Builders of large battery racks join their modules with single-core copper cable. The people who do it work in rows of live cases, with gloves on and little room in front of the case wall. They need a single-pole, right-angle plug and panel receptacle: the receptacle stays on the case, and the plug goes on and comes off with one hand and no tool. The cable must be able to leave up, down, left, right or on any diagonal, as chosen at fitting. The pack's contactor always opens the circuit first, so the connector never breaks current.

**What it must fit**
- Case wall 3 mm thick, with a 21 mm cut-out and four blind M5 threads on a 24 mm square.
- Inside: a ring lug with an 8.4 mm hole, held by an M8 nut.
- Cable: 50 mm² copper, IEC 60228 class 5, jacket 13 to 14 mm (±0.3).

| Need | Target or limit |
|---|---|
| Volume | 100,000 pairs a year |
| Current | 200 A continuous, at most 8 W lost; 5 kA for 20 ms |
| Voltage | 1,000 V DC; live metal to case wall: clearance 8 mm, creepage 14 mm |
| Touch, unmated | a 12 mm finger reaches no live metal on either half |
| Environment | IP67 mated; −40 to 125 °C, own heating included |
| Structural plastics | UL 94 V-0 |
| Life | 200 matings |
| Hand forces | push on at most 75 N; release at most 20 N, surviving 100 N |
| Pull on mated plug | 150 N |
| Sideways pull on cable | 100 N, 50 mm from the cut-out's axis |
| Room | 40 mm out from the wall; 75 mm from the cut-out's axis to the plug's cable end; 40 × 40 mm on the wall |
| Mass | at most 150 g a pair, without cable |
| Factory cost | at most USD 8 a pair |

---

**Copper first, then the corner**

The cable has 50 mm² of copper, so I want about that much all the way through. A round pin 8 mm in diameter gives 50.3 mm². I put it on the case side, because pin, collar and M8 stud can then be one piece of copper, with no joint inside the wall. A socket on the case would leave the sprung contact, the part that wears, in the half that is harder to replace.

The corner is harder. A one-piece L of socket and crimp barrel cannot be slid into a closed housing through either of its openings. The housing would have to be split, and the split sealed for 1,000 V and IP67. I make two pieces instead: a socket sleeve that enters from the front, and a terminal that enters up the cable leg. An M4 screw through the sleeve's floor joins them. At 2.5 Nm it clamps with about 2.5 / (0.2 × 0.004) = 3.1 kN over 77 mm², and a conical washer keeps the force there as the copper settles. The price is one more joint.

The sleeve is 11.5 mm outside. Its tube has 48 mm² of copper, and 34 mm² round the contact. The terminal's neck has 60 mm² and its barrel 75 mm². The pin drops to 39 mm² over a length of 1.5 mm, at the groove that holds its end cap.

For the contact itself, slotting the copper sleeve into spring fingers would save a piece, but plain copper relaxes near 125 °C. A beryllium copper cage does the springing instead. Sixteen leaves, 1.4 × 0.3 mm, bow in to a 7.7 mm waist, so the pin lifts each by 0.15 mm. Each leaf carries 12.5 A, fed from both ends. At 5 kA a leaf's section sees 5,000 / 32 / 0.42 = 372 A/mm², which in 20 ms heats it by some 30 to 65 K, depending on the alloy's conductivity.

**Keeping a finger off 1,000 V**

The receptacle's opening has to admit the sleeve plus a nylon wall round it. It comes to 15.6 mm, and a 12 mm finger goes in. Recessing a bare pin is therefore not enough. A nylon cap 8 mm long covers its end, slightly thinner than the pin so that it passes the cage. On the plug, a nylon guard with an 8.4 mm hole puts the live socket 8 mm behind its face.

Towards the case wall, the receptacle's neck runs 18.5 mm inwards. That leaves 15.5 mm from the pin's collar to the 3 mm wall. Three fins each add 1.7 mm of surface and still pass the cut-out at 20.2 mm.

**Eight directions and one latch**

A bayonet has to be turned, which sweeps the cable away from the direction just chosen. A threaded ring would sit between plug and flange. Even if I used the whole 40 mm depth it would gain only 6 mm of length, and it would need a second hand on the stiff cable. I choose a push-on plug with a side button.

The receptacle's shroud has a groove all round, so one catch works in every direction. Eight ribs on the shroud enter eight notches in the plug and set the angle. The notches start in a skirt that reaches 5.5 mm past the plug's front, towards the flange. The ribs meet it 9.5 mm before the plug is home, and the pin's copper reaches the sleeve's mouth only at 8.5 mm, so a plug held between two angles stops loose, before pin and cage can touch.

The same ribs keep a plug off the wrong pole, where it could short live modules and start an arc. Positive pairs have eight ribs 3.5 mm wide. Negative pairs have sixteen of 1.5 mm, so their plug also takes the angles halfway. A wide rib overlaps a narrow notch by some 0.8 mm a side, and two narrow ribs stand too far apart for one wide notch, whatever the angle. Without the skirt the ribs would meet the plug only 4 mm from home, where the nose's play already lets pin and cage touch. The skirt is 24.6 mm across and passes between the flange's M5 screws if they have 8.5 mm cap heads and no washers. The model shows the positive pair.

The catch overlaps the groove's square flank by 1.15 mm over about 5.8 mm², or 4.3 mm² with the play taken up. At 150 N that is 26 to 35 MPa. Pressing the button 2.5 mm lifts the catch 0.4 mm clear of the rim. The return spring has 0.5 mm wire, a 2.7 mm mean coil and 11 coils: 70,000 × 0.5⁴ / (8 × 2.7³ × 11) = 2.5 N/mm. Fitted 2 mm short of free, it gives 5 N at rest and 11 N pressed. A 100 N thumb lands on the end of the slot and on the step behind the thumb pad, and not on the spring.

The cable's sideways pull puts 100 × 0.05 = 5 Nm on the ribs. Each bears on about 6 mm² at a radius of 10.8 mm, which is near 10 MPa if all eight share. Tilting is taken by the plug's nose, guided in the shroud over 19 mm with 0.1 mm of play a side. That limits rock to 0.6°, and keeps the bending off the contact.

**Where water could get in**

A 2 mm sponge gasket in a 1.4 mm recess is squeezed 30% when the flange is flat on the wall. Plastic moulded into a groove in the pin closes the second path. An O-ring on the guard, 1.5 mm thick, is squeezed 24% in the receptacle's bore, and the latch lies outside it. At the cable, one nut does three jobs: it holds a lipped silicone seal round the jacket, closes a toothed clamp on it, and covers an O-ring on the housing. Silicone suits the whole temperature range.

The nut goes home on a 13 mm jacket and stops about 1 mm short on a 14 mm one. With the nut home the teeth close to 12.4 mm, so on the thinnest jacket, 12.7 mm, they bite only 0.15 mm. Grip and seal at 12.7 and 14.3 mm aren't shown; if tests find slip or a leak, the teeth or the seal's lips must reach further in.

**Making 100,000 pairs for USD 8 each**

The two housings, the button, guard and nut are injection moulded in glass-filled PA6 V0. The cap and the clamp are unfilled PA6 V0, because they must flex. The receptacle is moulded round the plated pin, which saves a seal and an assembly step. Flats and a square on the collar take the stud nut's torque. Mould slides form the shroud's groove and the neck's fins, and most faces along the pull have 0.5° of draft. Exchangeable inserts in the moulds of both housings give each pole its ribs and notches.

The cost limit decides the sleeve. Turned from 11.9 mm bar it would start at 21 g and end at 8 g, so I cold form it and turn only the mouth and the cage's seat. The pin and the terminal have a thread, flats and grooves or a tapped hole, so they are turned and milled. The terminal's barrel is annealed for crimping. The cage is stamped from strip, the gasket die cut, the return spring coiled from stainless wire, and the cable seal compression moulded. All contact copper is silver plated. Screw, washer and O-rings are bought.

**Putting it together**

The receptacle takes its cap and gasket. In the plug, the terminal goes up the leg, the sleeve in through the nose, then washer and screw. The cage springs into the sleeve, and the guard with its O-ring is welded into the nose, which traps the cage. The button slides in with its spring and snaps. The nut's O-ring follows. The installer threads nut, seal and clamp on the cable, crimps the barrel, which stands wholly outside the housing, and tightens the nut.

**Against the brief**

- Loss: about 4 W estimated; to be tested. 5 kA: to be tested.
- Clearance 15.5 mm and creepage over 20 mm to the wall: met.
- Touch: met, with live metal 8 mm behind both faces. Creepage from those faces is also only 8 mm while unmated, since a longer cap would hit the contact screw. That stays open: the buyer must name the pollution degree, and more creepage needs a deeper sleeve with a longer cap and guard.
- IP67, −40 to 125 °C and 200 matings: to be tested, with attention to the nylon's ageing when hot.
- V-0: not shown. The grades must be listed V-0 at 0.8 mm, the thickness of the button's tongue and the clamp.
- Push-on force: about 65 N estimated; to be tested. Release: 11 N from the spring, with friction and the 100 N abuse load to be tested.
- 150 N pull and 100 N sideways: to be tested, mainly for how evenly the ribs share.
- Cable directions: met, eight at 45°.
- Case and lug: met, with a 20.5 mm boss for the 21 mm cut-out, 5.3 mm holes on a 24 mm square and an M8 stud. Conductor: open, as a class 5 conductor can be thicker than the barrel's 10 mm bore; the buyer must give its diameter, and the bore may have to grow.
- Room: met, at 34 mm out over the nut, 67.5 mm to the cable end with the nut 1 mm short, and a 35.5 mm flange.
- Mass: met, at 130 g.
- Volume and cost: not costed; cycle times, mould cavities and piece prices at 100,000 pairs a year must be worked out before release. Cold forming, moulding round the pin and the small number of turned pieces serve both.

Three weak spots remain. The ribs can't refuse a plug crimped to the wrong cable, a receptacle fitted at the wrong pole, or a cable put across the two poles of one module, and each can short live modules and start an arc; how hard a push the ribs withstand on the wrong pole is to be tested. Both halves need pole marks, which aren't in the model yet, and the buyer must be asked for a polarity check before each first mating. The latch is the only lock; whether the racks need a second is also a question for the buyer. A worn plug has to be cut off the cable.

design.py (build123d, millimetres) builds the pieces and their assembly, and ends with product, the parts list, where each made piece names the folder of its shop programs. Its other words: bodies: what moves as one, the first standing still; joins: how the copies of a body hold; joints: a tree, each at 0 in the pose drawn; after: joints that move first; holds_by: the pair that keeps a setting, or hand, or load; flexible: thin and springy; stops: copies that meet at the end of a range; springs: their two ends; order: each copy with the way it comes from, and how far; show: about six seconds of the product at work; stands: false if it is held, hung or bolted down; mounted: what a wall, door or bench holds; comes_out: pulls right out; bends: pressed aside as the other moves; limbs: a latch, tab or flap that bends as part of its piece; yearly: how many are made in a year; spec: the ratings, loads, sizes and flows of such a product; aside: pushed off its place meanwhile; tools: tool points with their payload.

FILE: design.py
"""Right-angle energy storage connector, 200 A, 1000 V: panel receptacle with M8 stud, and latching cable plug."""
from math import cos, hypot, pi, radians, tan

from build123d import *


DRAFT = 0.5
SLOPE = tan(radians(DRAFT))
PLAY = 0.1  # a side, at the narrow end of a moulded fit
END_PLAY = 0.15  # behind a snap
EDGE, BLEND = 0.3, 0.6  # small chamfers and roundings
RING_CORD, RING_GROOVE = 1.5, 2.2  # both O-rings
CLEARANCE = 8  # for 1000 V, from the face of cap and guard to live metal

# Receptacle: x runs from the flange's panel face toward the plug
FLANGE, FLANGE_T, FLANGE_R = 35.5, 5.5, 4
HOLE_PITCH, HOLE_D = 24, 5.3  # ISO 273 fine, for M5 screws in blind holes of the panel
GASKET, GASKET_T, GASKET_R, GASKET_HOLE, GASKET_SEAT = 33.5, 2, 3, 20, 1.4  # the panel squeezes it by 30% into its seat
BOSS_D, BOSS_L = 20.5, 3.8  # for a 21 mm panel cut-out
NECK_D, NECK_L = 18, 18.5
FINS, FIN_D, FIN_W, FIN_X, FIN_PITCH = 3, 20.2, 1.9, -6.5, 3.4
SHROUD_D, SHROUD_BORE = 20.5, 15.6  # the bore guides the plug's nose
WELL_D, WELL_XS, WELL_FLOOR, WELL_FLOOR_D = 15, (-4.9, -1), -7, 11.5  # the nose O-ring's seat
LATCH_D, LATCH_W, RIM_L, RIM_BEVEL, RIM_BEVEL_L = 18, 3.2, 2.7, 0.8, 2.3  # ring groove and rim
POLE = "positive"  # the pair that is drawn
KEYS, KEY_W = {"positive": (8, 3.5), "negative": (16, 1.5)}[POLE]  # they set the cable's direction, and refuse the other pole's plug
KEY_R = 11.2
KEY_IN, KEY_POINT, KEY_POINT_L = 4, 0.55, 1.1  # they enter their notches before the pin meets the cage

# Pin
STUD_D, STUD_PITCH, STUD_L, STUD_THREAD, STUD_CHAMFER = 8, 1.25, 13.5, 11.5, 0.8  # ISO 261 M8, for a lug with an 8.4 hole
COLLAR_D, COLLAR_AF, COLLAR_X, COLLAR_CHAMFER = 14.5, 11, -20, 0.4
COLLAR_END = -8  # in the boss it is square, and takes the stud nut's torque
ANCHOR_D, ANCHOR_W, ANCHOR_X = 10, 1.5, -16  # groove that the plastic fills
PIN_D, PIN_END = 8, 10
TIP_D, TIP_DEPTH, TIP_GROOVE_D, TIP_GROOVE_W, TIP_LEDGE = 3, 6.5, 3.8, 1.5, 4.5  # grooved hole for the cap
TIP_L, TIP_W, TIP_SLIT, TIP_BARB = 5.9, 1.8, 1.3, 0.35  # the cap's stem
CAP_D, CAP_L, CAP_R, CAP_WALL = 7.6, CLEARANCE, 1, 1.1

# Plug: x runs from its front face, z from the pin's axis
PLUG_X, PLUG_W, PLUG_L, SHOULDER, SHOULDER_D = 11.5, 25, 22, -27, 21.5
LEG_X = PLUG_L / 2
FRONT_R, BACK_R = 1, 4
WAIST_X, WAIST_ZS = 19.2, (0, -3.5, -20.5)
RIB_X, RIB_PITCH, RIB_R, RIB_H, RIB_ENDS = 8.1, 4.1, 0.9, 0.6, (0, 0, -20)
PANEL_W, PANEL_ZS, PANEL_DEPTH = 19, (-13, -20), 0.3
DISH_X, DISH_L, DISH_H, DISH_R, DISH_DEPTH = 7, 11.6, 16, 3, 1.2
POCKET_D, POCKET_L = 21, 10  # depth
SKIRT_D, SKIRT_L = 24.6, 5.5  # meets the keys before pin and socket can touch; passes between M5 cap heads of 8.5, without washers
NOSE_L, NOSE_TIP_D, NOSE_TIP_L = 13, 14.6, 2.5
CORING_RS, CORING_L = (8.1, 10.3), 19
CELLS, CELL_L, CELL_H, CELL_PITCH, CELL_Z, CELL_YS = 5, 10.5, 2.7, 4.1, -13.6, (3, 10.3)
DRAIN_Y, DRAIN_H = -7, 2.4
SPIGOT_D, SPIGOT_PITCH, SPIGOT_L, SPIGOT_COLLAR, SPIGOT_RING_D = 19, 1, 9, 1.4, 17  # M19 x 1

# Button, in the plug's coordinates
BUTTON_X, BUTTON_Z, BUTTON_L, BUTTON_H, BUTTON_R = 6, -14.3, 7.4, 11, 1
BUTTON_FACE, BUTTON_BACK, STROKE, CROWN, CROWN_H = -14, -11, 2.5, 0.5, 4.5
GRIP_L, GRIP_W, GRIP_DEPTH, GRIP_ZS = 5.2, 0.7, 0.3, (-10.4, -11.8)
LOCK_X, LOCK_Z, LOCK_L, LOCK_H, LOCK_LINE, SHACKLE_R = 5.6, -16.4, 3, 3.5, 0.4, 1.2
SLIDER_XS, SLIDER_H, SLIDER_END, HEEL_L = (4.4, 9.4), 10.4, 8, 1.5
CATCH_T, CATCH_TOP, CATCH_END, CATCH_R, CATCH_REACH, CATCH_SPARE = 2.7, -5.5, 9.8, 10.5, 1.7, 0.4
RAMP_L, RAMP_H = 1.9, 0.8
TONGUE_L, TONGUE_W, TONGUE_T, TONGUE_GAP, BARB_L, BARB_H = 9.8, 2, 0.8, 1, 1.4, 0.8
RAIL_L, ROOF_Y = 1.4, 3.5  # the slider goes in low, under the nose; two ramped rails lift it up to a roof
SPRING_D, SPRING_WIRE, SPRING_L, SPRING_FREE, SPRING_COILS, SPRING_SEAT = 3.2, 0.5, 10.5, 12.5, 11, 0.8

# Socket
SLEEVE_D, SLEEVE_BORE, SLEEVE_FRONT, SLEEVE_WELL_D, SLEEVE_FLOOR, SLEEVE_HOLE = 11.5, 9.4, -10, 8.4, 1.6, 4.5  # for the 8 mm pin
SLEEVE_COLLAR_D, SLEEVE_COLLAR_L = 11.9, 2  # centres its mouth in the nose's drafted bore
SCREW_D, SCREW_PITCH, SCREW_L, SCREW_HEAD_D, SCREW_HEAD_H, SCREW_KEY = 4, 0.7, 8, 7.6, 2.2, 2.5  # ISO 7380, tightened to 2.5 Nm
WASHER_D, WASHER_BORE, WASHER_T = 8.2, 4.1, 0.8  # NF E 25-511, narrow
CAGE_T, CAGE_WAIST, CAGE_BEND_R, CAGE_SEAM, LEAVES, LEAF_W = 0.3, 7.7, 0.6, 0.4, 16, 1.4
CAGE_BAND, CAGE_WAIST_X, CAGE_FOOT_X, CAGE_L = 2.5, 9, 13.5, 14.3  # from its rear end
CAGE_D, CAGE_ROOM = SLEEVE_BORE + 0.04, CAGE_L + 2 * PLAY
GUARD_D, GUARD_FACE_D, GUARD_HOLE, GUARD_LAND, NOSE_RING_D, WELD_L, WELD_SHEAR = 14.6, 11, 8.4, 0.8, 12.5, 1.5, 0.25
GUARD_SEAT_D = 12.7  # the nose O-ring is stretched on it
HEAD_D, FLAT_X, FLAT_END = 13, 11.5, -24
BARREL_D, BARREL_BORE, BARREL_L, BARREL_END = 14, 10, 20, -57  # for a 50 mm2 conductor, IEC 60228 class 5
SIGHT_D, SIGHT_Z = 2, -39

# Cable gland: z runs up from the nut's tail
NUT_D, NUT_L, NUT_COLLAR, NUT_CHAMFER, NUT_TURN, TAIL_D, TAIL_L, TAPER_L = 23, 39.5, 0.7, 0.4, -3, 20.5, 5.5, 5
FLUTE_GROUPS, FLUTES, FLUTE_W, FLUTE_ANGLE, FLUTE_FLOOR = 6, 4, 0.7, 8.5, 10.9  # the flutes widen by their draft
NUT_MOUTH_D, NUT_MOUTH_L, NUT_LEAD_D, NUT_LEAD_L, NUT_THREAD_L, NUT_BORE = 19.3, 3.7, 20.3, 1, 6.5, 17.9

# Seal and clamp, in the grade for jackets of 13 to 14 (+-0.3): the teeth bite 0.3 with the nut home on 13, and 1 short on 14
CABLE_HOLE, LAND_D, LAND_Z, CONE_L = 15.2, 16.2, 1.2, 1.4
CLAMP_D, CLAMP_BORE, TOOTH_D, TOOTH_L, FINGERS, FINGER_L, FINGER_GAP = 17.2, 15.6, 13.4, 1.2, 10, 7, 1.2
SEAL_D, SEAL_BORE, SEAL_L, LIP_D, LIP_W, LIP_ZS = 16.5, 15.1, 4.6, 12.2, 1.2, (1.3, 3.3)

AXIS_Z = NUT_L - SHOULDER
STUD_END = COLLAR_X - STUD_L
SHROUD_END = PLUG_X + POCKET_L
LATCH_X = SHROUD_END - RIM_L - LATCH_W
CAGE_FLAT = (CAGE_D / 2 - CAGE_T - CAGE_BEND_R) * cos(pi / LEAVES) + CAGE_BEND_R
SLEEVE_L = FLAT_X - SLEEVE_FRONT
SCREW_X = FLAT_X - SLEEVE_FLOOR - WASHER_T
CLAMP_Z = LAND_Z + SEAL_L
SPIGOT_END = SHOULDER - SPIGOT_L
THREAD_TOP = SHOULDER - SPIGOT_COLLAR - RING_GROOVE
SLIDER_X, SLIDER_T = sum(SLIDER_XS) / 2, SLIDER_XS[1] - SLIDER_XS[0]
SLIDER_TOP, HEEL_Z = BUTTON_Z + SLIDER_H / 2, BUTTON_Z - SLIDER_H / 2
LIFT = CATCH_TOP - SLIDER_TOP
SLIDER_BOTTOM = HEEL_Z + LIFT
BARB_Y = BUTTON_BACK + TONGUE_L - BARB_L
SLOT_END = SLIDER_END + STROKE
SPRING_Y, SPRING_Z = SLOT_END + SPRING_SEAT, SLIDER_BOTTOM + SLIDER_T / 2
LOW = (Align.MIN, Align.MIN)


def outline(*points, plane=Plane.XZ):
    """A face with these corners."""
    with BuildSketch(plane) as sketch:
        with BuildLine():
            Polyline(*points, close=True)
        make_face()
    return sketch.sketch


def block(xs, ys, zs):
    """A box between these limits."""
    low, high = zip(*map(sorted, (xs, ys, zs)))
    return Solid.make_box(*(Vector(high) - Vector(low)), Plane(low))


def across(y):
    """The XZ plane at y; its normal points to the button's side."""
    return Plane.XZ.offset(-y)


def guide(x):
    """The radius of the plug's nose at x; it follows the draft of the shroud's bore."""
    return SHROUD_BORE / 2 + SLOPE * (PLUG_X + x) - PLAY


def make_receptacle_housing():
    rim, mouth, (deep, shallow) = SHROUD_D / 2, SHROUD_BORE / 2 + SLOPE * (SHROUD_END - RIM_L / 2), WELL_XS
    with BuildPart() as key:
        with BuildSketch(Plane.YZ.offset(FLANGE_T)):
            with Locations((rim, 0)):
                Rectangle(2 * (KEY_R - rim), KEY_W)
        extrude(amount=PLUG_X + KEY_IN - FLANGE_T, taper=DRAFT)
        point = key.faces().sort_by(Axis.X)[-1]
        chamfer(point.edges().filter_by(Axis.Y), KEY_POINT, KEY_POINT_L, reference=point)
    with BuildPart() as part:
        with BuildSketch(Plane.YZ):
            RectangleRounded(FLANGE, FLANGE, FLANGE_R)
        extrude(amount=FLANGE_T, taper=DRAFT)
        with BuildSketch(Plane.YZ):
            RectangleRounded(GASKET + 2 * PLAY, GASKET + 2 * PLAY, GASKET_R + PLAY)
        extrude(amount=GASKET_SEAT, mode=Mode.SUBTRACT)
        with Locations(Plane.YZ), GridLocations(HOLE_PITCH, HOLE_PITCH, 2, 2):
            Hole(HOLE_D / 2)
        # Boss, with fins that lengthen the creepage path
        revolve(outline((GASKET_SEAT, 0), (GASKET_SEAT, BOSS_D / 2), (GASKET_SEAT - GASKET_T, BOSS_D / 2), (-BOSS_L, BOSS_D / 2 - SLOPE * BOSS_L),
                        (-BOSS_L, NECK_D / 2), (-NECK_L, NECK_D / 2), (-NECK_L, 0)), Axis.X)
        with BuildSketch(Plane.XZ):
            with Locations([(FIN_X - n * FIN_PITCH, NECK_D / 2) for n in range(FINS)]):
                Trapezoid(FIN_W, (FIN_D - NECK_D) / 2, 75, align=(Align.CENTER, Align.MIN))
        revolve(axis=Axis.X)
        chamfer(part.edges().sort_by(Axis.X)[0], BLEND)
        # Shroud, with the latch groove and a bevelled rim
        revolve(outline((FLANGE_T, 0), (FLANGE_T, rim + SLOPE * (LATCH_X - FLANGE_T)), (LATCH_X, rim), (LATCH_X, LATCH_D / 2),
                        (LATCH_X + LATCH_W, LATCH_D / 2), (LATCH_X + LATCH_W, rim), (SHROUD_END - RIM_BEVEL_L, rim - SLOPE * RIM_L),
                        (SHROUD_END, rim - RIM_BEVEL), (SHROUD_END, 0)), Axis.X)
        add([key.part.rotate(Axis.X, n * 360 / KEYS) for n in range(KEYS)])
        revolve(outline((WELL_FLOOR, 0), (WELL_FLOOR, WELL_FLOOR_D / 2), (deep, WELL_D / 2 - SLOPE * (shallow - deep)), (shallow, WELL_D / 2),
                        (0, SHROUD_BORE / 2), (SHROUD_END - RIM_L / 2, mouth), (SHROUD_END, mouth + BLEND), (SHROUD_END, 0)), Axis.X, mode=Mode.SUBTRACT)
        add(make_pin(), mode=Mode.SUBTRACT)
    return part.part


def make_pin():
    stud, collar, pin, hole, groove = STUD_D / 2, COLLAR_D / 2, PIN_D / 2, TIP_D / 2, TIP_GROOVE_D / 2
    with BuildPart() as part:
        with BuildSketch(Plane.XZ):
            with BuildLine():
                Polyline((STUD_END, 0), (STUD_END, stud - STUD_CHAMFER), (STUD_END + STUD_CHAMFER, stud), (COLLAR_X, stud),
                         (COLLAR_X, collar - COLLAR_CHAMFER), (COLLAR_X + COLLAR_CHAMFER, collar), (COLLAR_END, collar),
                         (COLLAR_END, pin), (PIN_END - 2 * EDGE, pin),
                         (PIN_END, CAP_D / 2), (PIN_END, hole), (PIN_END - TIP_DEPTH, hole), (PIN_END - TIP_DEPTH, 0), close=True)
            make_face()
            with Locations((ANCHOR_X, ANCHOR_D / 2)):
                Rectangle(ANCHOR_W, collar, align=LOW, mode=Mode.SUBTRACT)
            with Locations((PIN_END - TIP_LEDGE - TIP_GROOVE_W, 0)):
                Rectangle(TIP_GROOVE_W, groove, align=LOW, mode=Mode.SUBTRACT)
        revolve(axis=Axis.X)
        for side in (-1, 1):
            flat = (side * COLLAR_AF / 2, side * COLLAR_D)
            add(block((COLLAR_X, COLLAR_END), flat, (-collar, collar)), mode=Mode.SUBTRACT)
            add(block((ANCHOR_X, COLLAR_END), (-collar, collar), flat), mode=Mode.SUBTRACT)
    return part.part


def make_tip_cap():
    """Keeps a finger off the pin; its split stem snaps into the pin's end"""
    stem, barb, ledge = (TIP_D - PLAY) / 2, TIP_D / 2 + TIP_BARB, -TIP_LEDGE - END_PLAY
    with BuildPart() as part:
        revolve(outline((-TIP_L, 0), (-TIP_L, stem - PLAY), (ledge - EDGE, barb), (ledge, barb), (ledge, stem), (0, stem),
                        (0, CAP_D / 2), (CAP_L, CAP_D / 2 - 2 * SLOPE * CAP_L), (CAP_L, 0)), Axis.X)
        fillet(part.edges().sort_by(Axis.X)[-1], CAP_R)
        with BuildSketch(Plane.YZ.offset(-TIP_L)):
            Rectangle(TIP_SLIT, CAP_D)
            with GridLocations(0, TIP_W + TIP_D, 1, 2):
                Rectangle(CAP_D, TIP_D)
        extrude(amount=TIP_L, taper=DRAFT, mode=Mode.SUBTRACT)
        with BuildSketch(Plane.YZ):
            Circle(CAP_D / 2 - CAP_WALL)
            Rectangle(CAP_D, TIP_W + 2 * PLAY, mode=Mode.SUBTRACT)
        extrude(amount=CAP_L - CAP_WALL, taper=DRAFT, mode=Mode.SUBTRACT)
    return part.part


def make_gasket():
    with BuildPart() as part:
        with BuildSketch(Plane.YZ):
            RectangleRounded(GASKET, GASKET, GASKET_R)
            Circle(GASKET_HOLE / 2, mode=Mode.SUBTRACT)
            with GridLocations(HOLE_PITCH, HOLE_PITCH, 2, 2):
                Circle(HOLE_D / 2, mode=Mode.SUBTRACT)
        extrude(amount=GASKET_T)
    return part.part


def plug_body():
    """The plug housing's outside."""
    half, (top, upper, foot) = PLUG_W / 2, WAIST_ZS
    with BuildPart() as heel:
        extrude(outline((LEG_X, foot + LEG_X), (PLUG_L, foot), (PLUG_L, SHOULDER), (LEG_X, SHOULDER)), half, both=True)
        fillet(heel.edges().filter_by(lambda e: e.center().X > WAIST_X and e.center().Z > SHOULDER), FRONT_R)
    with BuildPart() as part:
        with BuildSketch(Plane.YZ):
            Circle(half)
            Rectangle(PLUG_W, -SHOULDER, align=(Align.CENTER, Align.MAX))
        extrude(amount=PLUG_L)
        for end, radius in ((0, FRONT_R), (-1, BACK_R)):
            fillet(part.faces().sort_by(Axis.X)[end].edges().sort_by(Axis.Z)[1:], radius)
        extrude(outline((PLUG_L, top), (WAIST_X, upper), (WAIST_X, SHOULDER), (PLUG_L, SHOULDER)), half, both=True, mode=Mode.SUBTRACT)
        add(heel.part)
        # Cone down to the nut, and the threaded spigot with its O-ring groove
        leg, section = Axis((LEG_X, 0, 0), (0, 0, 1)), Plane.XZ.shift_origin((LEG_X, 0, 0))
        revolve(outline((SHOULDER_D / 2, SHOULDER), (SHOULDER_D, SHOULDER + SHOULDER_D / 2), (SHOULDER_D, SHOULDER), plane=section),
                leg, mode=Mode.SUBTRACT)
        fillet(part.faces().filter_by(GeomType.CONE).edges().filter_by(lambda e: e.geom_type != GeomType.LINE and e.center().Z > SHOULDER + PLAY), BLEND)
        with BuildSketch(section):
            with Locations((0, SPIGOT_END)):
                Rectangle(SPIGOT_D / 2, SPIGOT_L, align=LOW)
            with Locations((SPIGOT_RING_D / 2, THREAD_TOP)):
                Rectangle(RING_CORD, RING_GROOVE, align=LOW, mode=Mode.SUBTRACT)
        revolve(axis=leg)
        # Grip ribs over the head
        crown = half + RIB_H - RIB_R
        for n, end in enumerate(RIB_ENDS):
            with BuildSketch(mode=Mode.PRIVATE) as rib:
                with Locations([(RIB_X + n * RIB_PITCH, y) for y in (-crown, crown)]):
                    Circle(RIB_R)
            revolve(rib.faces().sort_by(Axis.Y)[-1], Axis.X, 180)
            if end:
                extrude(rib.sketch, end)
        # Skirt, which brings the key notches out toward the flange
        revolve(outline((-SKIRT_L, 0), (-SKIRT_L, SKIRT_D / 2 - SLOPE * (SKIRT_L + FRONT_R)), (FRONT_R, SKIRT_D / 2), (FRONT_R, 0)), Axis.X)
        # Nose, which covers the whole socket
        revolve(outline((0, 0), (0, guide(0)), (NOSE_TIP_L - NOSE_L, guide(NOSE_TIP_L - NOSE_L)), (-NOSE_L, NOSE_TIP_D / 2), (-NOSE_L, 0)), Axis.X)
        # Sunk panel in the front face, and the thumb dish round the button
        add(block((0, PANEL_DEPTH), (-PANEL_W / 2, PANEL_W / 2), PANEL_ZS), mode=Mode.SUBTRACT)
        with BuildSketch(across(-half)):
            with Locations((DISH_X, BUTTON_Z)):
                RectangleRounded(DISH_L, DISH_H, DISH_R)
        extrude(amount=-DISH_DEPTH, taper=45, mode=Mode.SUBTRACT)
    return part.part


def socket_room():
    """What opens to the plug's front: ring pocket, key notches, sleeve bore, coring and the barb's window"""
    inner, outer = CORING_RS
    lean, bore = SLOPE * (CORING_L - POCKET_L), SLEEVE_D / 2 + PLAY
    with BuildPart() as room:
        revolve(outline((-SKIRT_L, guide(-SKIRT_L)), (POCKET_L, guide(POCKET_L)), (POCKET_L, POCKET_D / 2 - SLOPE * POCKET_L),
                        (-SKIRT_L, POCKET_D / 2 + SLOPE * SKIRT_L)), Axis.X)
        revolve(outline((POCKET_L, inner), (CORING_L, inner + lean), (CORING_L, outer - lean), (POCKET_L, outer),
                        plane=Plane.XY.rotated((-15, 0, 0))), Axis.X, 210)
        revolve(outline((-NOSE_L, 0), (-NOSE_L, bore + SLOPE * (NOSE_L + FLAT_X)), (FLAT_X, bore), (FLAT_X, 0)), Axis.X)
        for gap, depth, taper in ((PLAY, SKIRT_L + SLIDER_XS[0], DRAFT), (PLAY + EDGE, BLEND, 30)):
            with BuildSketch(Plane.YZ.offset(-SKIRT_L)):
                with PolarLocations(SHROUD_D / 2, KEYS):
                    Rectangle(2 * (KEY_R + gap) - SHROUD_D, KEY_W + 2 * gap)
            extrude(amount=depth, taper=taper)
        add(block((0, SLIDER_XS[0]), (BARB_Y, BARB_Y + BARB_L + STROKE + EDGE), (SLIDER_BOTTOM - EDGE, SLIDER_BOTTOM + TONGUE_W + EDGE)))
    return room.part


def button_room():
    """The button's slot, with its rails, roof and spring seat"""
    crest, rail = SLIDER_END - RAIL_L, SLIDER_BOTTOM - PLAY
    with BuildPart() as room:
        with BuildSketch(across(SLOT_END)):
            with Locations((SLIDER_X, BUTTON_Z)):
                Rectangle(SLIDER_T + 2 * PLAY, SLIDER_H + 2 * PLAY)
        extrude(amount=SLIDER_END - BUTTON_BACK, taper=-DRAFT)
        extrude(outline((crest, rail), (SLOT_END, rail), (SLOT_END, rail - SLIDER_T), (crest - SLIDER_T, rail - SLIDER_T), plane=Plane.YZ),
                LEG_X, dir=(1, 0, 0), mode=Mode.SUBTRACT)
        add(block((SLIDER_XS[0] + CATCH_T + 2 * PLAY, LEG_X), (ROOF_Y, SLOT_END), (SLIDER_BOTTOM + SLIDER_T + PLAY, 0)), mode=Mode.SUBTRACT)
        with BuildSketch(across(BUTTON_BACK + STROKE)):
            with Locations((BUTTON_X, BUTTON_Z)):
                RectangleRounded(BUTTON_L + 2 * EDGE, BUTTON_H + 2 * EDGE, BUTTON_R)
        extrude(amount=BUTTON_BACK + STROKE - BUTTON_FACE, taper=-DRAFT)
        # The spring passes between the rails, and rises in this groove to its seat
        with BuildSketch(across(SPRING_Y)):
            with Locations((SLIDER_X, SPRING_Z - LIFT / 2)):
                SlotCenterToCenter(LIFT, SPRING_D + 2 * PLAY, rotation=90)
        extrude(amount=SPRING_L, taper=-DRAFT)
    return room.part


def catch_room():
    """A window from the far side that guides the catch's end, and leaves the front wall whole to bear it"""
    with BuildPart() as room:
        with BuildSketch(across(ROOF_Y)):
            with Locations((SLIDER_XS[0] - PLAY, SLIDER_TOP - EDGE)):
                Rectangle(CATCH_T + 3 * PLAY, LIFT + EDGE + PLAY, align=LOW)
        extrude(amount=ROOF_Y - PLUG_W / 2, taper=-DRAFT)
        Cylinder(LATCH_D / 2, PLUG_L, rotation=(0, 90, 0), mode=Mode.SUBTRACT)
    return room.part


def drain_room():
    """Cores out the floor of the button's slot, and lets water out on the far side"""
    with BuildPart() as room:
        with BuildSketch(across(DRAIN_Y)):
            with Locations((SLIDER_X, HEEL_Z - DRAIN_H / 2)):
                Rectangle(SLIDER_T - 2 * EDGE, DRAIN_H)
        extrude(amount=DRAIN_Y - PLUG_W / 2, taper=-DRAFT)
    return room.part


def terminal_room():
    """The channel up the cable leg"""
    radius, flat, step = HEAD_D / 2 + PLAY, FLAT_X - PLAY, FLAT_END + EDGE
    with BuildPart() as room:
        with Locations((LEG_X, 0, 0)):
            Sphere(radius, arc_size1=0, align=(Align.CENTER, Align.CENTER, Align.MIN))
            Cone(radius - SLOPE * SPIGOT_END, radius, -SPIGOT_END, align=(Align.CENTER, Align.CENTER, Align.MAX))
        extrude(outline((0, radius), (flat, radius), (flat - SLOPE * (radius - step), step), (0, step)), HEAD_D, both=True, mode=Mode.SUBTRACT)
    return room.part


def back_cells():
    """Pockets that core out the plug's back"""
    with BuildPart() as room:
        with BuildSketch(Plane.YZ.offset(PLUG_L)):
            with Locations((0, CELL_Z)), GridLocations(sum(CELL_YS), CELL_PITCH, 2, CELLS):
                RectangleRounded(CELL_YS[1] - CELL_YS[0], CELL_H, BLEND)
        extrude(amount=-CELL_L, taper=DRAFT)
        with Locations((LEG_X, 0, CELL_Z)):
            Cylinder(WAIST_X - LEG_X, -SHOULDER, mode=Mode.SUBTRACT)
    return room.part


def make_plug_housing():
    with BuildPart() as part:
        add(plug_body())
        for room in (socket_room(), button_room(), catch_room(), drain_room(), terminal_room(), back_cells()):
            add(room, mode=Mode.SUBTRACT)
    return part.part


def make_button():
    front, tip, top = SLIDER_XS[0], BUTTON_BACK + TONGUE_L, BUTTON_Z + BUTTON_H / 2
    with BuildPart() as pad:
        with BuildSketch(across(BUTTON_BACK)):
            with Locations((BUTTON_X, BUTTON_Z)):
                RectangleRounded(BUTTON_L, BUTTON_H, BUTTON_R)
        extrude(amount=BUTTON_BACK - BUTTON_FACE, taper=DRAFT)
        with BuildSketch(Plane.YZ):
            with BuildLine():
                crown = TangentArc((BUTTON_FACE, top - CROWN_H), (BUTTON_FACE + CROWN, top), tangent=(0, 1))
                Polyline(crown @ 1, (BUTTON_FACE - 1, top), crown @ 0)
            make_face()
        extrude(amount=LEG_X, mode=Mode.SUBTRACT)
        flat, curved = (set(face.edges()) for face in pad.faces().sort_by(Axis.Y)[:2])
        fillet(list(flat ^ curved), BLEND)
    with BuildPart() as part:
        # Catch: it lies in the shroud's groove, and clears the rim when pressed
        with BuildSketch(Plane.YZ.offset(front)):
            Polygon((BUTTON_BACK, SLIDER_BOTTOM), (SLIDER_END, SLIDER_BOTTOM), (SLIDER_END, SLIDER_TOP), (CATCH_END, SLIDER_TOP),
                    (CATCH_END, CATCH_TOP), (0, CATCH_TOP), (0, SLIDER_TOP), (BUTTON_BACK, SLIDER_TOP), align=None)
            for y, radius in ((-CATCH_REACH, CATCH_R), (-STROKE, SHROUD_D / 2 + CATCH_SPARE)):
                with Locations((y, 0)):
                    Circle(radius, mode=Mode.SUBTRACT)
        extrude(amount=CATCH_T)
        # Ramp: the rim meets only its top, where it pushes the button in rather than down
        with BuildSketch(Plane.YZ.offset(front)):
            with Locations((RAMP_H - CATCH_REACH, 0)):
                Circle(CATCH_R)
        extrude(amount=CATCH_T * hypot(1, RAMP_H / RAMP_L), dir=Vector(RAMP_L, -RAMP_H).normalized(), mode=Mode.SUBTRACT)
        # Slider with spring bore, heel and barbed tongue
        add(block(SLIDER_XS, (BUTTON_BACK, SLIDER_END), (SLIDER_BOTTOM, SLIDER_BOTTOM + SLIDER_T)))
        add(block(SLIDER_XS, (BUTTON_BACK, tip + TONGUE_GAP), (SLIDER_BOTTOM, SLIDER_BOTTOM + TONGUE_W + TONGUE_GAP)), mode=Mode.SUBTRACT)
        heel = block(SLIDER_XS, (BUTTON_BACK, BUTTON_BACK + HEEL_L), (HEEL_Z, SLIDER_BOTTOM - TONGUE_GAP))
        add(heel.chamfer(BLEND, None, [heel.edges().group_by(Axis.Z)[0].sort_by(Axis.Y)[-1]]))
        extrude(outline((front, BUTTON_BACK), (front + TONGUE_T, BUTTON_BACK), (front + TONGUE_T, tip), (front, tip), (front - BARB_H, BARB_Y + EDGE),
                        (front - BARB_H, BARB_Y), (front, BARB_Y), plane=Plane.XY.offset(SLIDER_BOTTOM)), TONGUE_W, dir=(0, 0, 1))
        with BuildSketch(across(SPRING_Y)):
            with Locations((SLIDER_X, SPRING_Z)):
                Circle(SPRING_D / 2 + PLAY)
        extrude(amount=SPRING_L, mode=Mode.SUBTRACT)
        # Crowned thumb pad with two grip grooves and a sunk open padlock
        add(pad.part)
        with BuildSketch(across(BUTTON_FACE)):
            with Locations([(BUTTON_X, z) for z in GRIP_ZS]):
                Rectangle(GRIP_L, GRIP_W)
        extrude(amount=-GRIP_DEPTH - CROWN / 2, mode=Mode.SUBTRACT)
        with BuildSketch(across(BUTTON_FACE)):
            with Locations((LOCK_X + LOCK_L / 2 + LOCK_LINE, LOCK_Z)):
                Circle(SHACKLE_R)
                Circle(SHACKLE_R - LOCK_LINE, mode=Mode.SUBTRACT)
                Rectangle(SHACKLE_R, SHACKLE_R, align=(Align.MAX, Align.MAX), mode=Mode.SUBTRACT)
            with Locations((LOCK_X, LOCK_Z)):
                RectangleRounded(LOCK_L, LOCK_H, 2 * LOCK_LINE)
                RectangleRounded(LOCK_L - 2 * LOCK_LINE, LOCK_H - 2 * LOCK_LINE, LOCK_LINE, mode=Mode.SUBTRACT)
                Circle(LOCK_LINE)
        extrude(amount=-GRIP_DEPTH, mode=Mode.SUBTRACT)
    return part.part


def make_return_spring():
    """A compression coil, drawn as its envelope"""
    with BuildPart() as part:
        with BuildSketch():
            Circle(SPRING_D / 2)
            Circle(SPRING_D / 2 - SPRING_WIRE, mode=Mode.SUBTRACT)
        extrude(amount=SPRING_L)
    return part.part


def make_crimp_terminal():
    """Ball-ended head with a flat and a tapped hole, on a crimp barrel with a sight hole"""
    head, top, bore = HEAD_D / 2, BARREL_END + BARREL_L, BARREL_BORE / 2
    with BuildPart() as part:
        with BuildSketch(Plane.XZ):
            with BuildLine():
                RadiusArc((0, head), (head, 0), head)
                Polyline((head, 0), (head - SLOPE * top, top), (BARREL_D / 2, top - EDGE), (BARREL_D / 2, BARREL_END), (bore + 2 * EDGE, BARREL_END),
                         (bore, BARREL_END + 2 * EDGE), (bore, top), (0, top + bore * tan(radians(20))), (0, head))
            make_face()
        revolve(axis=Axis.Z)
        add(block((-HEAD_D, FLAT_X - LEG_X), (-HEAD_D, HEAD_D), (FLAT_END, HEAD_D)), mode=Mode.SUBTRACT)
        with Locations(Plane.ZY.offset(LEG_X - FLAT_X)):
            CounterSinkHole(SCREW_D / 2, SLEEVE_HOLE / 2, counter_sink_angle=90)
        with BuildSketch(Plane.YZ):
            with Locations((0, SIGHT_Z)):
                Circle(SIGHT_D / 2)
        extrude(amount=-BARREL_D, mode=Mode.SUBTRACT)
    return part.part


def make_socket_sleeve():
    """Holds the cage; its floor is screwed to the terminal's flat"""
    outer, collar, bore, floor = SLEEVE_D / 2, SLEEVE_COLLAR_D / 2, SLEEVE_BORE / 2, SLEEVE_L - SLEEVE_FLOOR
    with BuildPart() as part:
        revolve(outline((0, bore + 2 * PLAY), (0, collar), (SLEEVE_COLLAR_L, collar), (SLEEVE_COLLAR_L + BLEND, outer),
                        (SLEEVE_L - EDGE, outer), (SLEEVE_L, outer - EDGE), (SLEEVE_L, SLEEVE_HOLE / 2),
                        (floor, SLEEVE_HOLE / 2), (floor, SLEEVE_WELL_D / 2), (CAGE_ROOM, SLEEVE_WELL_D / 2), (CAGE_ROOM, bore), (2 * PLAY, bore)), Axis.X)
    return part.part


def make_contact_screw():
    """Button head"""
    shank, head = SCREW_D / 2, SCREW_HEAD_D / 2
    with BuildPart() as part:
        with BuildSketch(Plane.XZ):
            with BuildLine():
                side = Polyline((shank - EDGE, SCREW_HEAD_H), (0, SCREW_HEAD_H), (0, -SCREW_L), (shank, -SCREW_L), (shank, 0), (head, 0), (head, EDGE))
                RadiusArc(side @ 0, side @ 1, SCREW_D)
            make_face()
        revolve(axis=Axis.Z)
        chamfer(part.edges().sort_by(Axis.Z)[0], SCREW_PITCH / 2)
        with BuildSketch(Plane.XY.offset(SCREW_HEAD_H)):
            RegularPolygon(SCREW_KEY / 2, 6, major_radius=False)
        extrude(amount=BLEND - SCREW_HEAD_H, mode=Mode.SUBTRACT)
    return part.part


def make_contact_washer():
    """Conical when free, and drawn flat by the screw: it keeps the joint pressed"""
    with BuildPart() as part:
        with BuildSketch(Plane.YZ):
            Circle(WASHER_D / 2)
            Circle(WASHER_BORE / 2, mode=Mode.SUBTRACT)
        extrude(amount=WASHER_T)
    return part.part


def make_contact_cage():
    """A slotted strip, rolled up: its band grips the bore, and its leaves bow in to a waist under the pin's size"""
    path = [(CAGE_BAND, CAGE_FLAT), (CAGE_WAIST_X, CAGE_WAIST / 2), (CAGE_FOOT_X, CAGE_FLAT), (CAGE_L, CAGE_FLAT)]
    with BuildPart() as part:
        with BuildSketch(Plane.YZ):
            for t, mode in ((CAGE_T, Mode.ADD), (0, Mode.SUBTRACT)):
                ring = RegularPolygon(CAGE_FLAT + t, LEAVES, major_radius=False, rotation=180 / LEAVES, mode=Mode.PRIVATE).face()
                add(ring.fillet_2d(CAGE_BEND_R + t, ring.vertices()), mode=mode)
            with PolarLocations(CAGE_FLAT, 1, 90 - 180 / LEAVES):
                Rectangle(4 * CAGE_T, CAGE_SEAM, mode=Mode.SUBTRACT)
        extrude(amount=CAGE_BAND)
        for n in range(LEAVES):
            extrude(outline(*path, *((x, r + CAGE_T) for x, r in path[::-1]), plane=Plane.XZ.rotated((n * 360 / LEAVES, 0, 0))), LEAF_W / 2, both=True)
    return part.part


def make_mouth_guard(shear=0):
    """Keeps a finger off the socket and carries the O-ring; x runs from the nose's tip"""
    # A pilot centres it in the nose's bore; the step behind is moulded wider by shear, and melts into an ultrasonic weld
    hole, ring, bore = GUARD_HOLE / 2, GUARD_SEAT_D / 2, SLEEVE_D / 2 + PLAY + SLOPE * (NOSE_L + FLAT_X)
    face, end = NOSE_L + SLEEVE_FRONT - CLEARANCE, NOSE_L + SLEEVE_FRONT - PLAY
    with BuildPart() as part:
        revolve(outline((end, hole + SLOPE * CLEARANCE), (face + BLEND, hole), (face, hole + EDGE), (face, GUARD_FACE_D / 2),
                        (-RING_GROOVE - GUARD_LAND, GUARD_D / 2), (-RING_GROOVE, GUARD_D / 2), (-RING_GROOVE, ring), (0, ring),
                        (0, bore + shear / 2), (WELD_L, bore + shear / 2 - SLOPE * WELD_L), (WELD_L + EDGE, bore - PLAY), (end, bore - PLAY)), Axis.X)
    return part.part


def nut_flutes():
    """Groups of grip flutes, which run from the nut's collar out into its taper."""
    with BuildPart() as room:
        with BuildSketch(Plane.XY.offset(NUT_L - NUT_COLLAR)):
            with PolarLocations(0, FLUTE_GROUPS, 90), PolarLocations(FLUTE_FLOOR, FLUTES, (1 - FLUTES) * FLUTE_ANGLE / 2, FLUTES * FLUTE_ANGLE):
                Rectangle(FLUTE_W, FLUTE_W, align=(Align.MIN, Align.CENTER))
        extrude(amount=-NUT_L, taper=-DRAFT)
    return room.part


def make_sealing_nut():
    grip, thread_top = TAIL_L + TAPER_L, NUT_L - NUT_MOUTH_L
    thread_end, mouth, collar = thread_top - NUT_THREAD_L, NUT_MOUTH_D / 2, NUT_D / 2 - NUT_CHAMFER
    with BuildPart() as part:
        revolve(outline((0, 0), (TAIL_D / 2 - 2 * SLOPE * TAIL_L, 0), (TAIL_D / 2, TAIL_L), (NUT_D / 2 - SLOPE * (NUT_L - grip), grip),
                        (NUT_D / 2, NUT_L - NUT_COLLAR - NUT_CHAMFER), (collar, NUT_L - NUT_COLLAR), (collar, NUT_L), (0, NUT_L)), Axis.Z)
        rings = part.edges().filter_by(GeomType.CIRCLE).sort_by(Axis.Z)
        fillet(rings[1:3], TAPER_L)
        fillet(part.edges().sort_by(Axis.Z)[0], EDGE)
        # Seal land, cone, thread and O-ring bore
        revolve(outline((0, 0), (CABLE_HOLE / 2 + EDGE, 0), (CABLE_HOLE / 2, LAND_Z), (LAND_D / 2 - SLOPE * SEAL_L, LAND_Z),
                        (LAND_D / 2, CLAMP_Z), (NUT_BORE / 2 - SLOPE * (thread_end - CLAMP_Z), CLAMP_Z + CONE_L),
                        (NUT_BORE / 2, thread_end), (SPIGOT_D / 2, thread_end), (SPIGOT_D / 2, thread_top), (mouth, thread_top),
                        (mouth + SLOPE * NUT_MOUTH_L, NUT_L - NUT_LEAD_L), (NUT_LEAD_D / 2, NUT_L), (0, NUT_L)), Axis.Z, mode=Mode.SUBTRACT)
        add(nut_flutes(), mode=Mode.SUBTRACT)
    return part.part


def make_clamp_sleeve():
    """Stands on the spigot and drives the seal into the nut, whose cone closes its toothed fingers on the jacket"""
    length, bore, tooth = AXIS_Z + SPIGOT_END - CLAMP_Z, CLAMP_BORE / 2, TOOTH_D / 2
    with BuildPart() as part:
        revolve(outline((tooth + BLEND, 0), (CLAMP_D / 2, 0), (CLAMP_D / 2 + SLOPE * length, length), (bore + SLOPE * (length - TOOTH_L), length),
                        (bore, TOOTH_L), (tooth, TOOTH_L), (tooth, TOOTH_L - EDGE)), Axis.Z)
        with BuildSketch():
            with PolarLocations(bore, FINGERS):
                Rectangle(CLAMP_D - TOOTH_D, FINGER_GAP)
        extrude(amount=FINGER_L, taper=2 * DRAFT, mode=Mode.SUBTRACT)
    return part.part


def make_cable_seal():
    """A ring in the nut's land, with two lips that fold over on the jacket"""
    with BuildPart() as part:
        with BuildSketch(Plane.XZ):
            with Locations((SEAL_BORE / 2, 0)):
                Rectangle((SEAL_D - SEAL_BORE) / 2, SEAL_L, align=LOW)
            with Locations([(0, z) for z in LIP_ZS]):
                Polygon((SEAL_BORE / 2, -LIP_W / 2), (SEAL_BORE / 2, LIP_W / 2), (LIP_D / 2, EDGE / 2), (LIP_D / 2, -EDGE / 2), align=None)
        revolve(axis=Axis.Z)
    return part.part


def make_o_ring(bore):
    with BuildPart() as part:
        Torus((bore + RING_CORD) / 2, RING_CORD / 2)
    return part.part


if __name__ == "__main__":
    panel, plug, leg = Location((0, 0, AXIS_Z)), Location((PLUG_X, 0, AXIS_Z)), Location((PLUG_X + LEG_X, 0, 0))
    socket, nose = plug * Location((SLEEVE_FRONT, 0, 0)), plug * Location((-NOSE_L, 0, 0))
    assembly = Compound(children=[
        panel * make_receptacle_housing(),  # Receptacle housing-1
        panel * make_pin(),  # Pin-1
        panel * Location((PIN_END, 0, 0)) * make_tip_cap(),  # Tip cap-1
        panel * Location((GASKET_SEAT - GASKET_T, 0, 0)) * make_gasket(),  # Gasket-1
        plug * make_plug_housing(),  # Plug housing-1
        plug * make_button(),  # Button-1
        plug * Location((SLIDER_X, SPRING_Y, SPRING_Z), (90, 0, 0)) * make_return_spring(),  # Return spring-1
        plug * Location((LEG_X, 0, 0)) * make_crimp_terminal(),  # Crimp terminal-1
        socket * make_socket_sleeve(),  # Socket sleeve-1
        plug * Location((SCREW_X, 0, 0)) * make_contact_washer(),  # Contact washer-1
        plug * Location((SCREW_X, 0, 0), (0, -90, 0)) * make_contact_screw(),  # Contact screw-1
        socket * Location((CAGE_ROOM, 0, 0), (0, 0, 180)) * make_contact_cage(),  # Contact cage-1
        nose * make_mouth_guard(),  # Mouth guard-1
        nose * Location((-RING_GROOVE / 2, 0, 0), (0, 90, 0)) * make_o_ring(NOSE_RING_D),  # Nose O-ring-1
        leg * Location((0, 0, AXIS_Z + THREAD_TOP + RING_GROOVE / 2)) * make_o_ring(SPIGOT_RING_D),  # Nut O-ring-1
        leg * Location((0, 0, CLAMP_Z)) * make_clamp_sleeve(),  # Clamp sleeve-1
        leg * Location((0, 0, LAND_Z)) * make_cable_seal(),  # Cable seal-1
        leg * Location((0, 0, 0), (0, 0, NUT_TURN)) * make_sealing_nut(),  # Sealing nut-1
    ])

ORANGE, UNPLUG = "#e0740c plastic", 32
product = {
    "name": "Right-angle energy storage connector, 200 A",
    "yearly": 100000,
    "pieces": {
        "Receptacle housing": {"folder": "receptacle_housing", "material": "PA6-GF30 V0", "finish": ORANGE},
        "Pin": {"folder": "pin", "material": "copper ETP", "finish": "silver",
                "threads": [{"male": True, "d": STUD_D, "pitch": STUD_PITCH, "from": [STUD_END, 0, 0], "to": [STUD_END + STUD_THREAD, 0, 0]}]},
        "Tip cap": {"folder": "tip_cap", "material": "PA6 V0", "finish": "black plastic"},
        "Gasket": {"folder": "gasket", "material": "foam", "finish": "#e2dddd rubber"},  # closed-cell silicone sponge
        "Plug housing": {"folder": "plug_housing", "material": "PA6-GF30 V0", "finish": ORANGE,
                         "threads": [{"male": True, "d": SPIGOT_D, "pitch": SPIGOT_PITCH, "from": [LEG_X, 0, SPIGOT_END], "to": [LEG_X, 0, THREAD_TOP]}]},
        "Button": {"folder": "button", "material": "PA6-GF30 V0", "finish": ORANGE},
        "Return spring": {"folder": "return_spring", "material": "stainless steel 304", "finish": "stainless steel"},
        "Crimp terminal": {"folder": "crimp_terminal", "material": "copper ETP", "finish": "silver"},
        "Contact screw": {"bought": f"ISO7380 M{SCREW_D}x{SCREW_L}", "finish": "zinc steel"},
        "Contact washer": {"bought": f"conical contact washer NF E 25-511 Z M{SCREW_D}", "material": "spring steel", "finish": "zinc steel"},
        "Socket sleeve": {"folder": "socket_sleeve", "material": "copper ETP", "finish": "silver"},
        "Contact cage": {"folder": "contact_cage", "material": "beryllium copper", "finish": "silver", "flexible": True},
        "Mouth guard": {"folder": "mouth_guard", "material": "PA6-GF30 V0", "finish": ORANGE},
        "Nose O-ring": {"bought": f"ORING {NOSE_RING_D}x{RING_CORD}", "material": "silicone"},
        "Nut O-ring": {"bought": f"ORING {SPIGOT_RING_D}x{RING_CORD}", "material": "silicone"},
        "Clamp sleeve": {"folder": "clamp_sleeve", "material": "PA6 V0", "finish": "black plastic", "flexible": True},
        "Cable seal": {"folder": "cable_seal", "material": "silicone", "finish": "#e2dddd rubber"},
        "Sealing nut": {"folder": "sealing_nut", "material": "PA6-GF30 V0", "finish": ORANGE,
                        "threads": [{"male": False, "d": SPIGOT_D, "pitch": SPIGOT_PITCH,
                                     "from": [0, 0, NUT_L - NUT_MOUTH_L], "to": [0, 0, NUT_L - NUT_MOUTH_L - NUT_THREAD_L]}]},
    },
    "bodies": {
        "receptacle": ["Receptacle housing-1", "Pin-1", "Tip cap-1", "Gasket-1"],
        "plug": ["Plug housing-1", "Crimp terminal-1", "Socket sleeve-1", "Contact cage-1", "Mouth guard-1", "Nose O-ring-1",
                 "Contact screw-1", "Contact washer-1", "Nut O-ring-1", "Clamp sleeve-1", "Cable seal-1", "Return spring-1"],
        "button": ["Button-1"],
        "nut": ["Sealing nut-1"],
    },
    "joins": [
        ["Receptacle housing-1", "Pin-1", "overmould"],
        ["Tip cap-1", "Pin-1", "snap"],
        ["Gasket-1", "Receptacle housing-1", "press"],  # stretched over the boss, then clamped by the panel
        ["Contact cage-1", "Socket sleeve-1", "press"],  # sprung into the bore, and trapped by the guard
        ["Mouth guard-1", "Plug housing-1", "weld"],  # ultrasonic, all round
    ],
    "joints": [
        # The plug goes on in any of eight directions, 45 degrees apart; this is one of them
        {"name": "unplug", "type": "slide", "on": "receptacle", "moves": "plug", "at": [PLUG_X, 0, AXIS_Z], "axis": [1, 0, 0],
         "range": [0, UNPLUG], "after": {"release": STROKE}, "comes_out": True, "holds_by": ["Button-1", "Receptacle housing-1"]},
        {"name": "release", "type": "slide", "on": "plug", "moves": "button", "at": [PLUG_X + BUTTON_X, BUTTON_FACE, AXIS_Z + BUTTON_Z],
         "axis": [0, 1, 0], "range": [0, STROKE]},
        {"name": "unscrew", "type": "screw", "on": "plug", "moves": "nut", "at": [PLUG_X + LEG_X, 0, NUT_L], "axis": [0, 0, -1],
         "pitch": SPIGOT_PITCH, "range": [0, 360 * (SPIGOT_L - NUT_MOUTH_L) / SPIGOT_PITCH], "comes_out": True,
         "holds_by": ["Nut O-ring-1", "Sealing nut-1"]},  # once tight, friction at thread and shoulder does most of it
    ],
    "stops": [
        {"joint": "unplug", "at": 0, "between": ["Plug housing-1", "Receptacle housing-1"]},
        {"joint": "release", "at": 0, "between": ["tongue", "Plug housing-1"]},
        {"joint": "release", "at": STROKE, "between": ["Button-1", "Plug housing-1"]},
        {"joint": "unscrew", "at": 0, "between": ["Sealing nut-1", "Plug housing-1"]},
    ],
    "limbs": [{"name": "tongue", "of": "Button-1", "at": [PLUG_X + SLIDER_XS[0] + TONGUE_T / 2, BUTTON_BACK, AXIS_Z], "axis": [0, 0, -1], "range": [0, 4.5],
               "box": [[0, BUTTON_BACK + PLAY, SLIDER_BOTTOM - EDGE], [SLIDER_X, BARB_Y + BARB_L + EDGE, SLIDER_BOTTOM + TONGUE_W + EDGE]]}],
    "bends": [["Contact cage-1", "Pin-1"], ["Clamp sleeve-1", "Sealing nut-1"]],
    "springs": [{"copy": "Return spring-1", "from": ["plug", [PLUG_X + SLIDER_X, SPRING_Y, AXIS_Z + SPRING_Z]],
                 "to": ["button", [PLUG_X + SLIDER_X, SPRING_Y - SPRING_L, AXIS_Z + SPRING_Z]]}],
    "order": [
        {"put": ["Plug housing-1"]},
        {"put": ["Crimp terminal-1"], "from": [0, 0, -1], "travel": 50},
        {"put": ["Socket sleeve-1"], "from": [-1, 0, 0], "travel": 30},
        {"put": ["Contact washer-1"], "from": [-1, 0, 0], "travel": 30},
        {"put": ["Contact screw-1"], "from": [-1, 0, 0], "travel": 35},
        {"put": ["Contact cage-1"], "from": [-1, 0, 0], "travel": 20},
        {"group": "guard", "steps": [{"put": ["Mouth guard-1"]}, {"put": ["Nose O-ring-1"], "from": [1, 0, 0], "travel": 10}]},
        {"put": ["@guard"], "from": [-1, 0, 0], "travel": 10},
        {"group": "latch", "steps": [{"put": ["Button-1"]}, {"put": ["Return spring-1"], "from": [0, 1, 0], "travel": 15}]},
        {"put": ["@latch"], "path": [[0, -RAIL_L - PLAY, 0], [0, -LIFT, -LIFT], [0, -PLUG_W, 0]]},
        {"put": ["Nut O-ring-1"], "from": [0, 0, -1], "travel": 30},
        # The installer slips these three on the cable, and crimps the barrel before fitting them
        {"put": ["Clamp sleeve-1"], "from": [0, 0, -1], "travel": 25},
        {"put": ["Cable seal-1"], "from": [0, 0, -1], "travel": 10},
        {"put": ["Sealing nut-1"], "from": [0, 0, -1], "travel": 40},
        {"group": "receptacle", "steps": [
            {"put": ["Pin-1"]},
            {"put": ["Receptacle housing-1"], "from": [1, 0, 0], "travel": 40},  # moulded round the pin, not slid on
            {"put": ["Tip cap-1"], "from": [1, 0, 0], "travel": 10},
            {"put": ["Gasket-1"], "from": [-1, 0, 0], "travel": 40}]},
        # The receptacle stays on its panel and the plug moves; the shroud's rim pushes the button aside
        {"put": ["@receptacle"], "from": [-1, 0, 0], "travel": UNPLUG, "aside": {"Button-1": [0, STROKE, 0], "tongue": [0, STROKE, 0]}},
    ],
    "show": [
        {"move": {"release": STROKE}, "seconds": 0.7},
        {"move": {"unplug": UNPLUG}, "seconds": 1.6},
        {"move": {"release": 0}, "seconds": 0.7},
        {"move": {"unplug": POCKET_L - SLIDER_XS[0]}, "seconds": 1.4},
        {"move": {"release": STROKE}, "seconds": 0.4},
        {"move": {"unplug": 0}, "seconds": 0.8},
        {"move": {"release": 0}, "seconds": 0.4},
    ],
    "stands": False,
    "mounted": ["Receptacle housing-1"],  # panel, screws, lug, stud nut and cable are the installer's
    # 5 kA holds for the 20 ms that the pack's fuse takes, and IP67 when mated with the cable fitted
    "spec": {"volts": 1000, "amps": 200, "ka": 5, "watts_lost": 4, "ip": 67, "grams": 130,
             "mates": [["Pin-1", "stud M8"], ["Receptacle housing-1", f"holes {HOLE_PITCH}"], ["Crimp terminal-1", "crimp barrel 50 mm2"]],
             "swap": {"pull": [1, 0, 0], "grip": "Plug housing-1", "release": "release", "live": False, "tools": False},
             "loads": [{"on": "Plug housing-1", "newtons": 150, "way": [1, 0, 0], "at": [PLUG_X + PLUG_L, 0, AXIS_Z]},
                       {"on": "Sealing nut-1", "newtons": 100, "way": [0, 1, 0], "at": [PLUG_X + LEG_X, -NUT_D / 2, NUT_L / 2]},
                       {"on": "Button-1", "newtons": 100, "way": [0, 1, 0], "at": [PLUG_X + BUTTON_X, BUTTON_FACE, AXIS_Z + BUTTON_Z]}]},
}
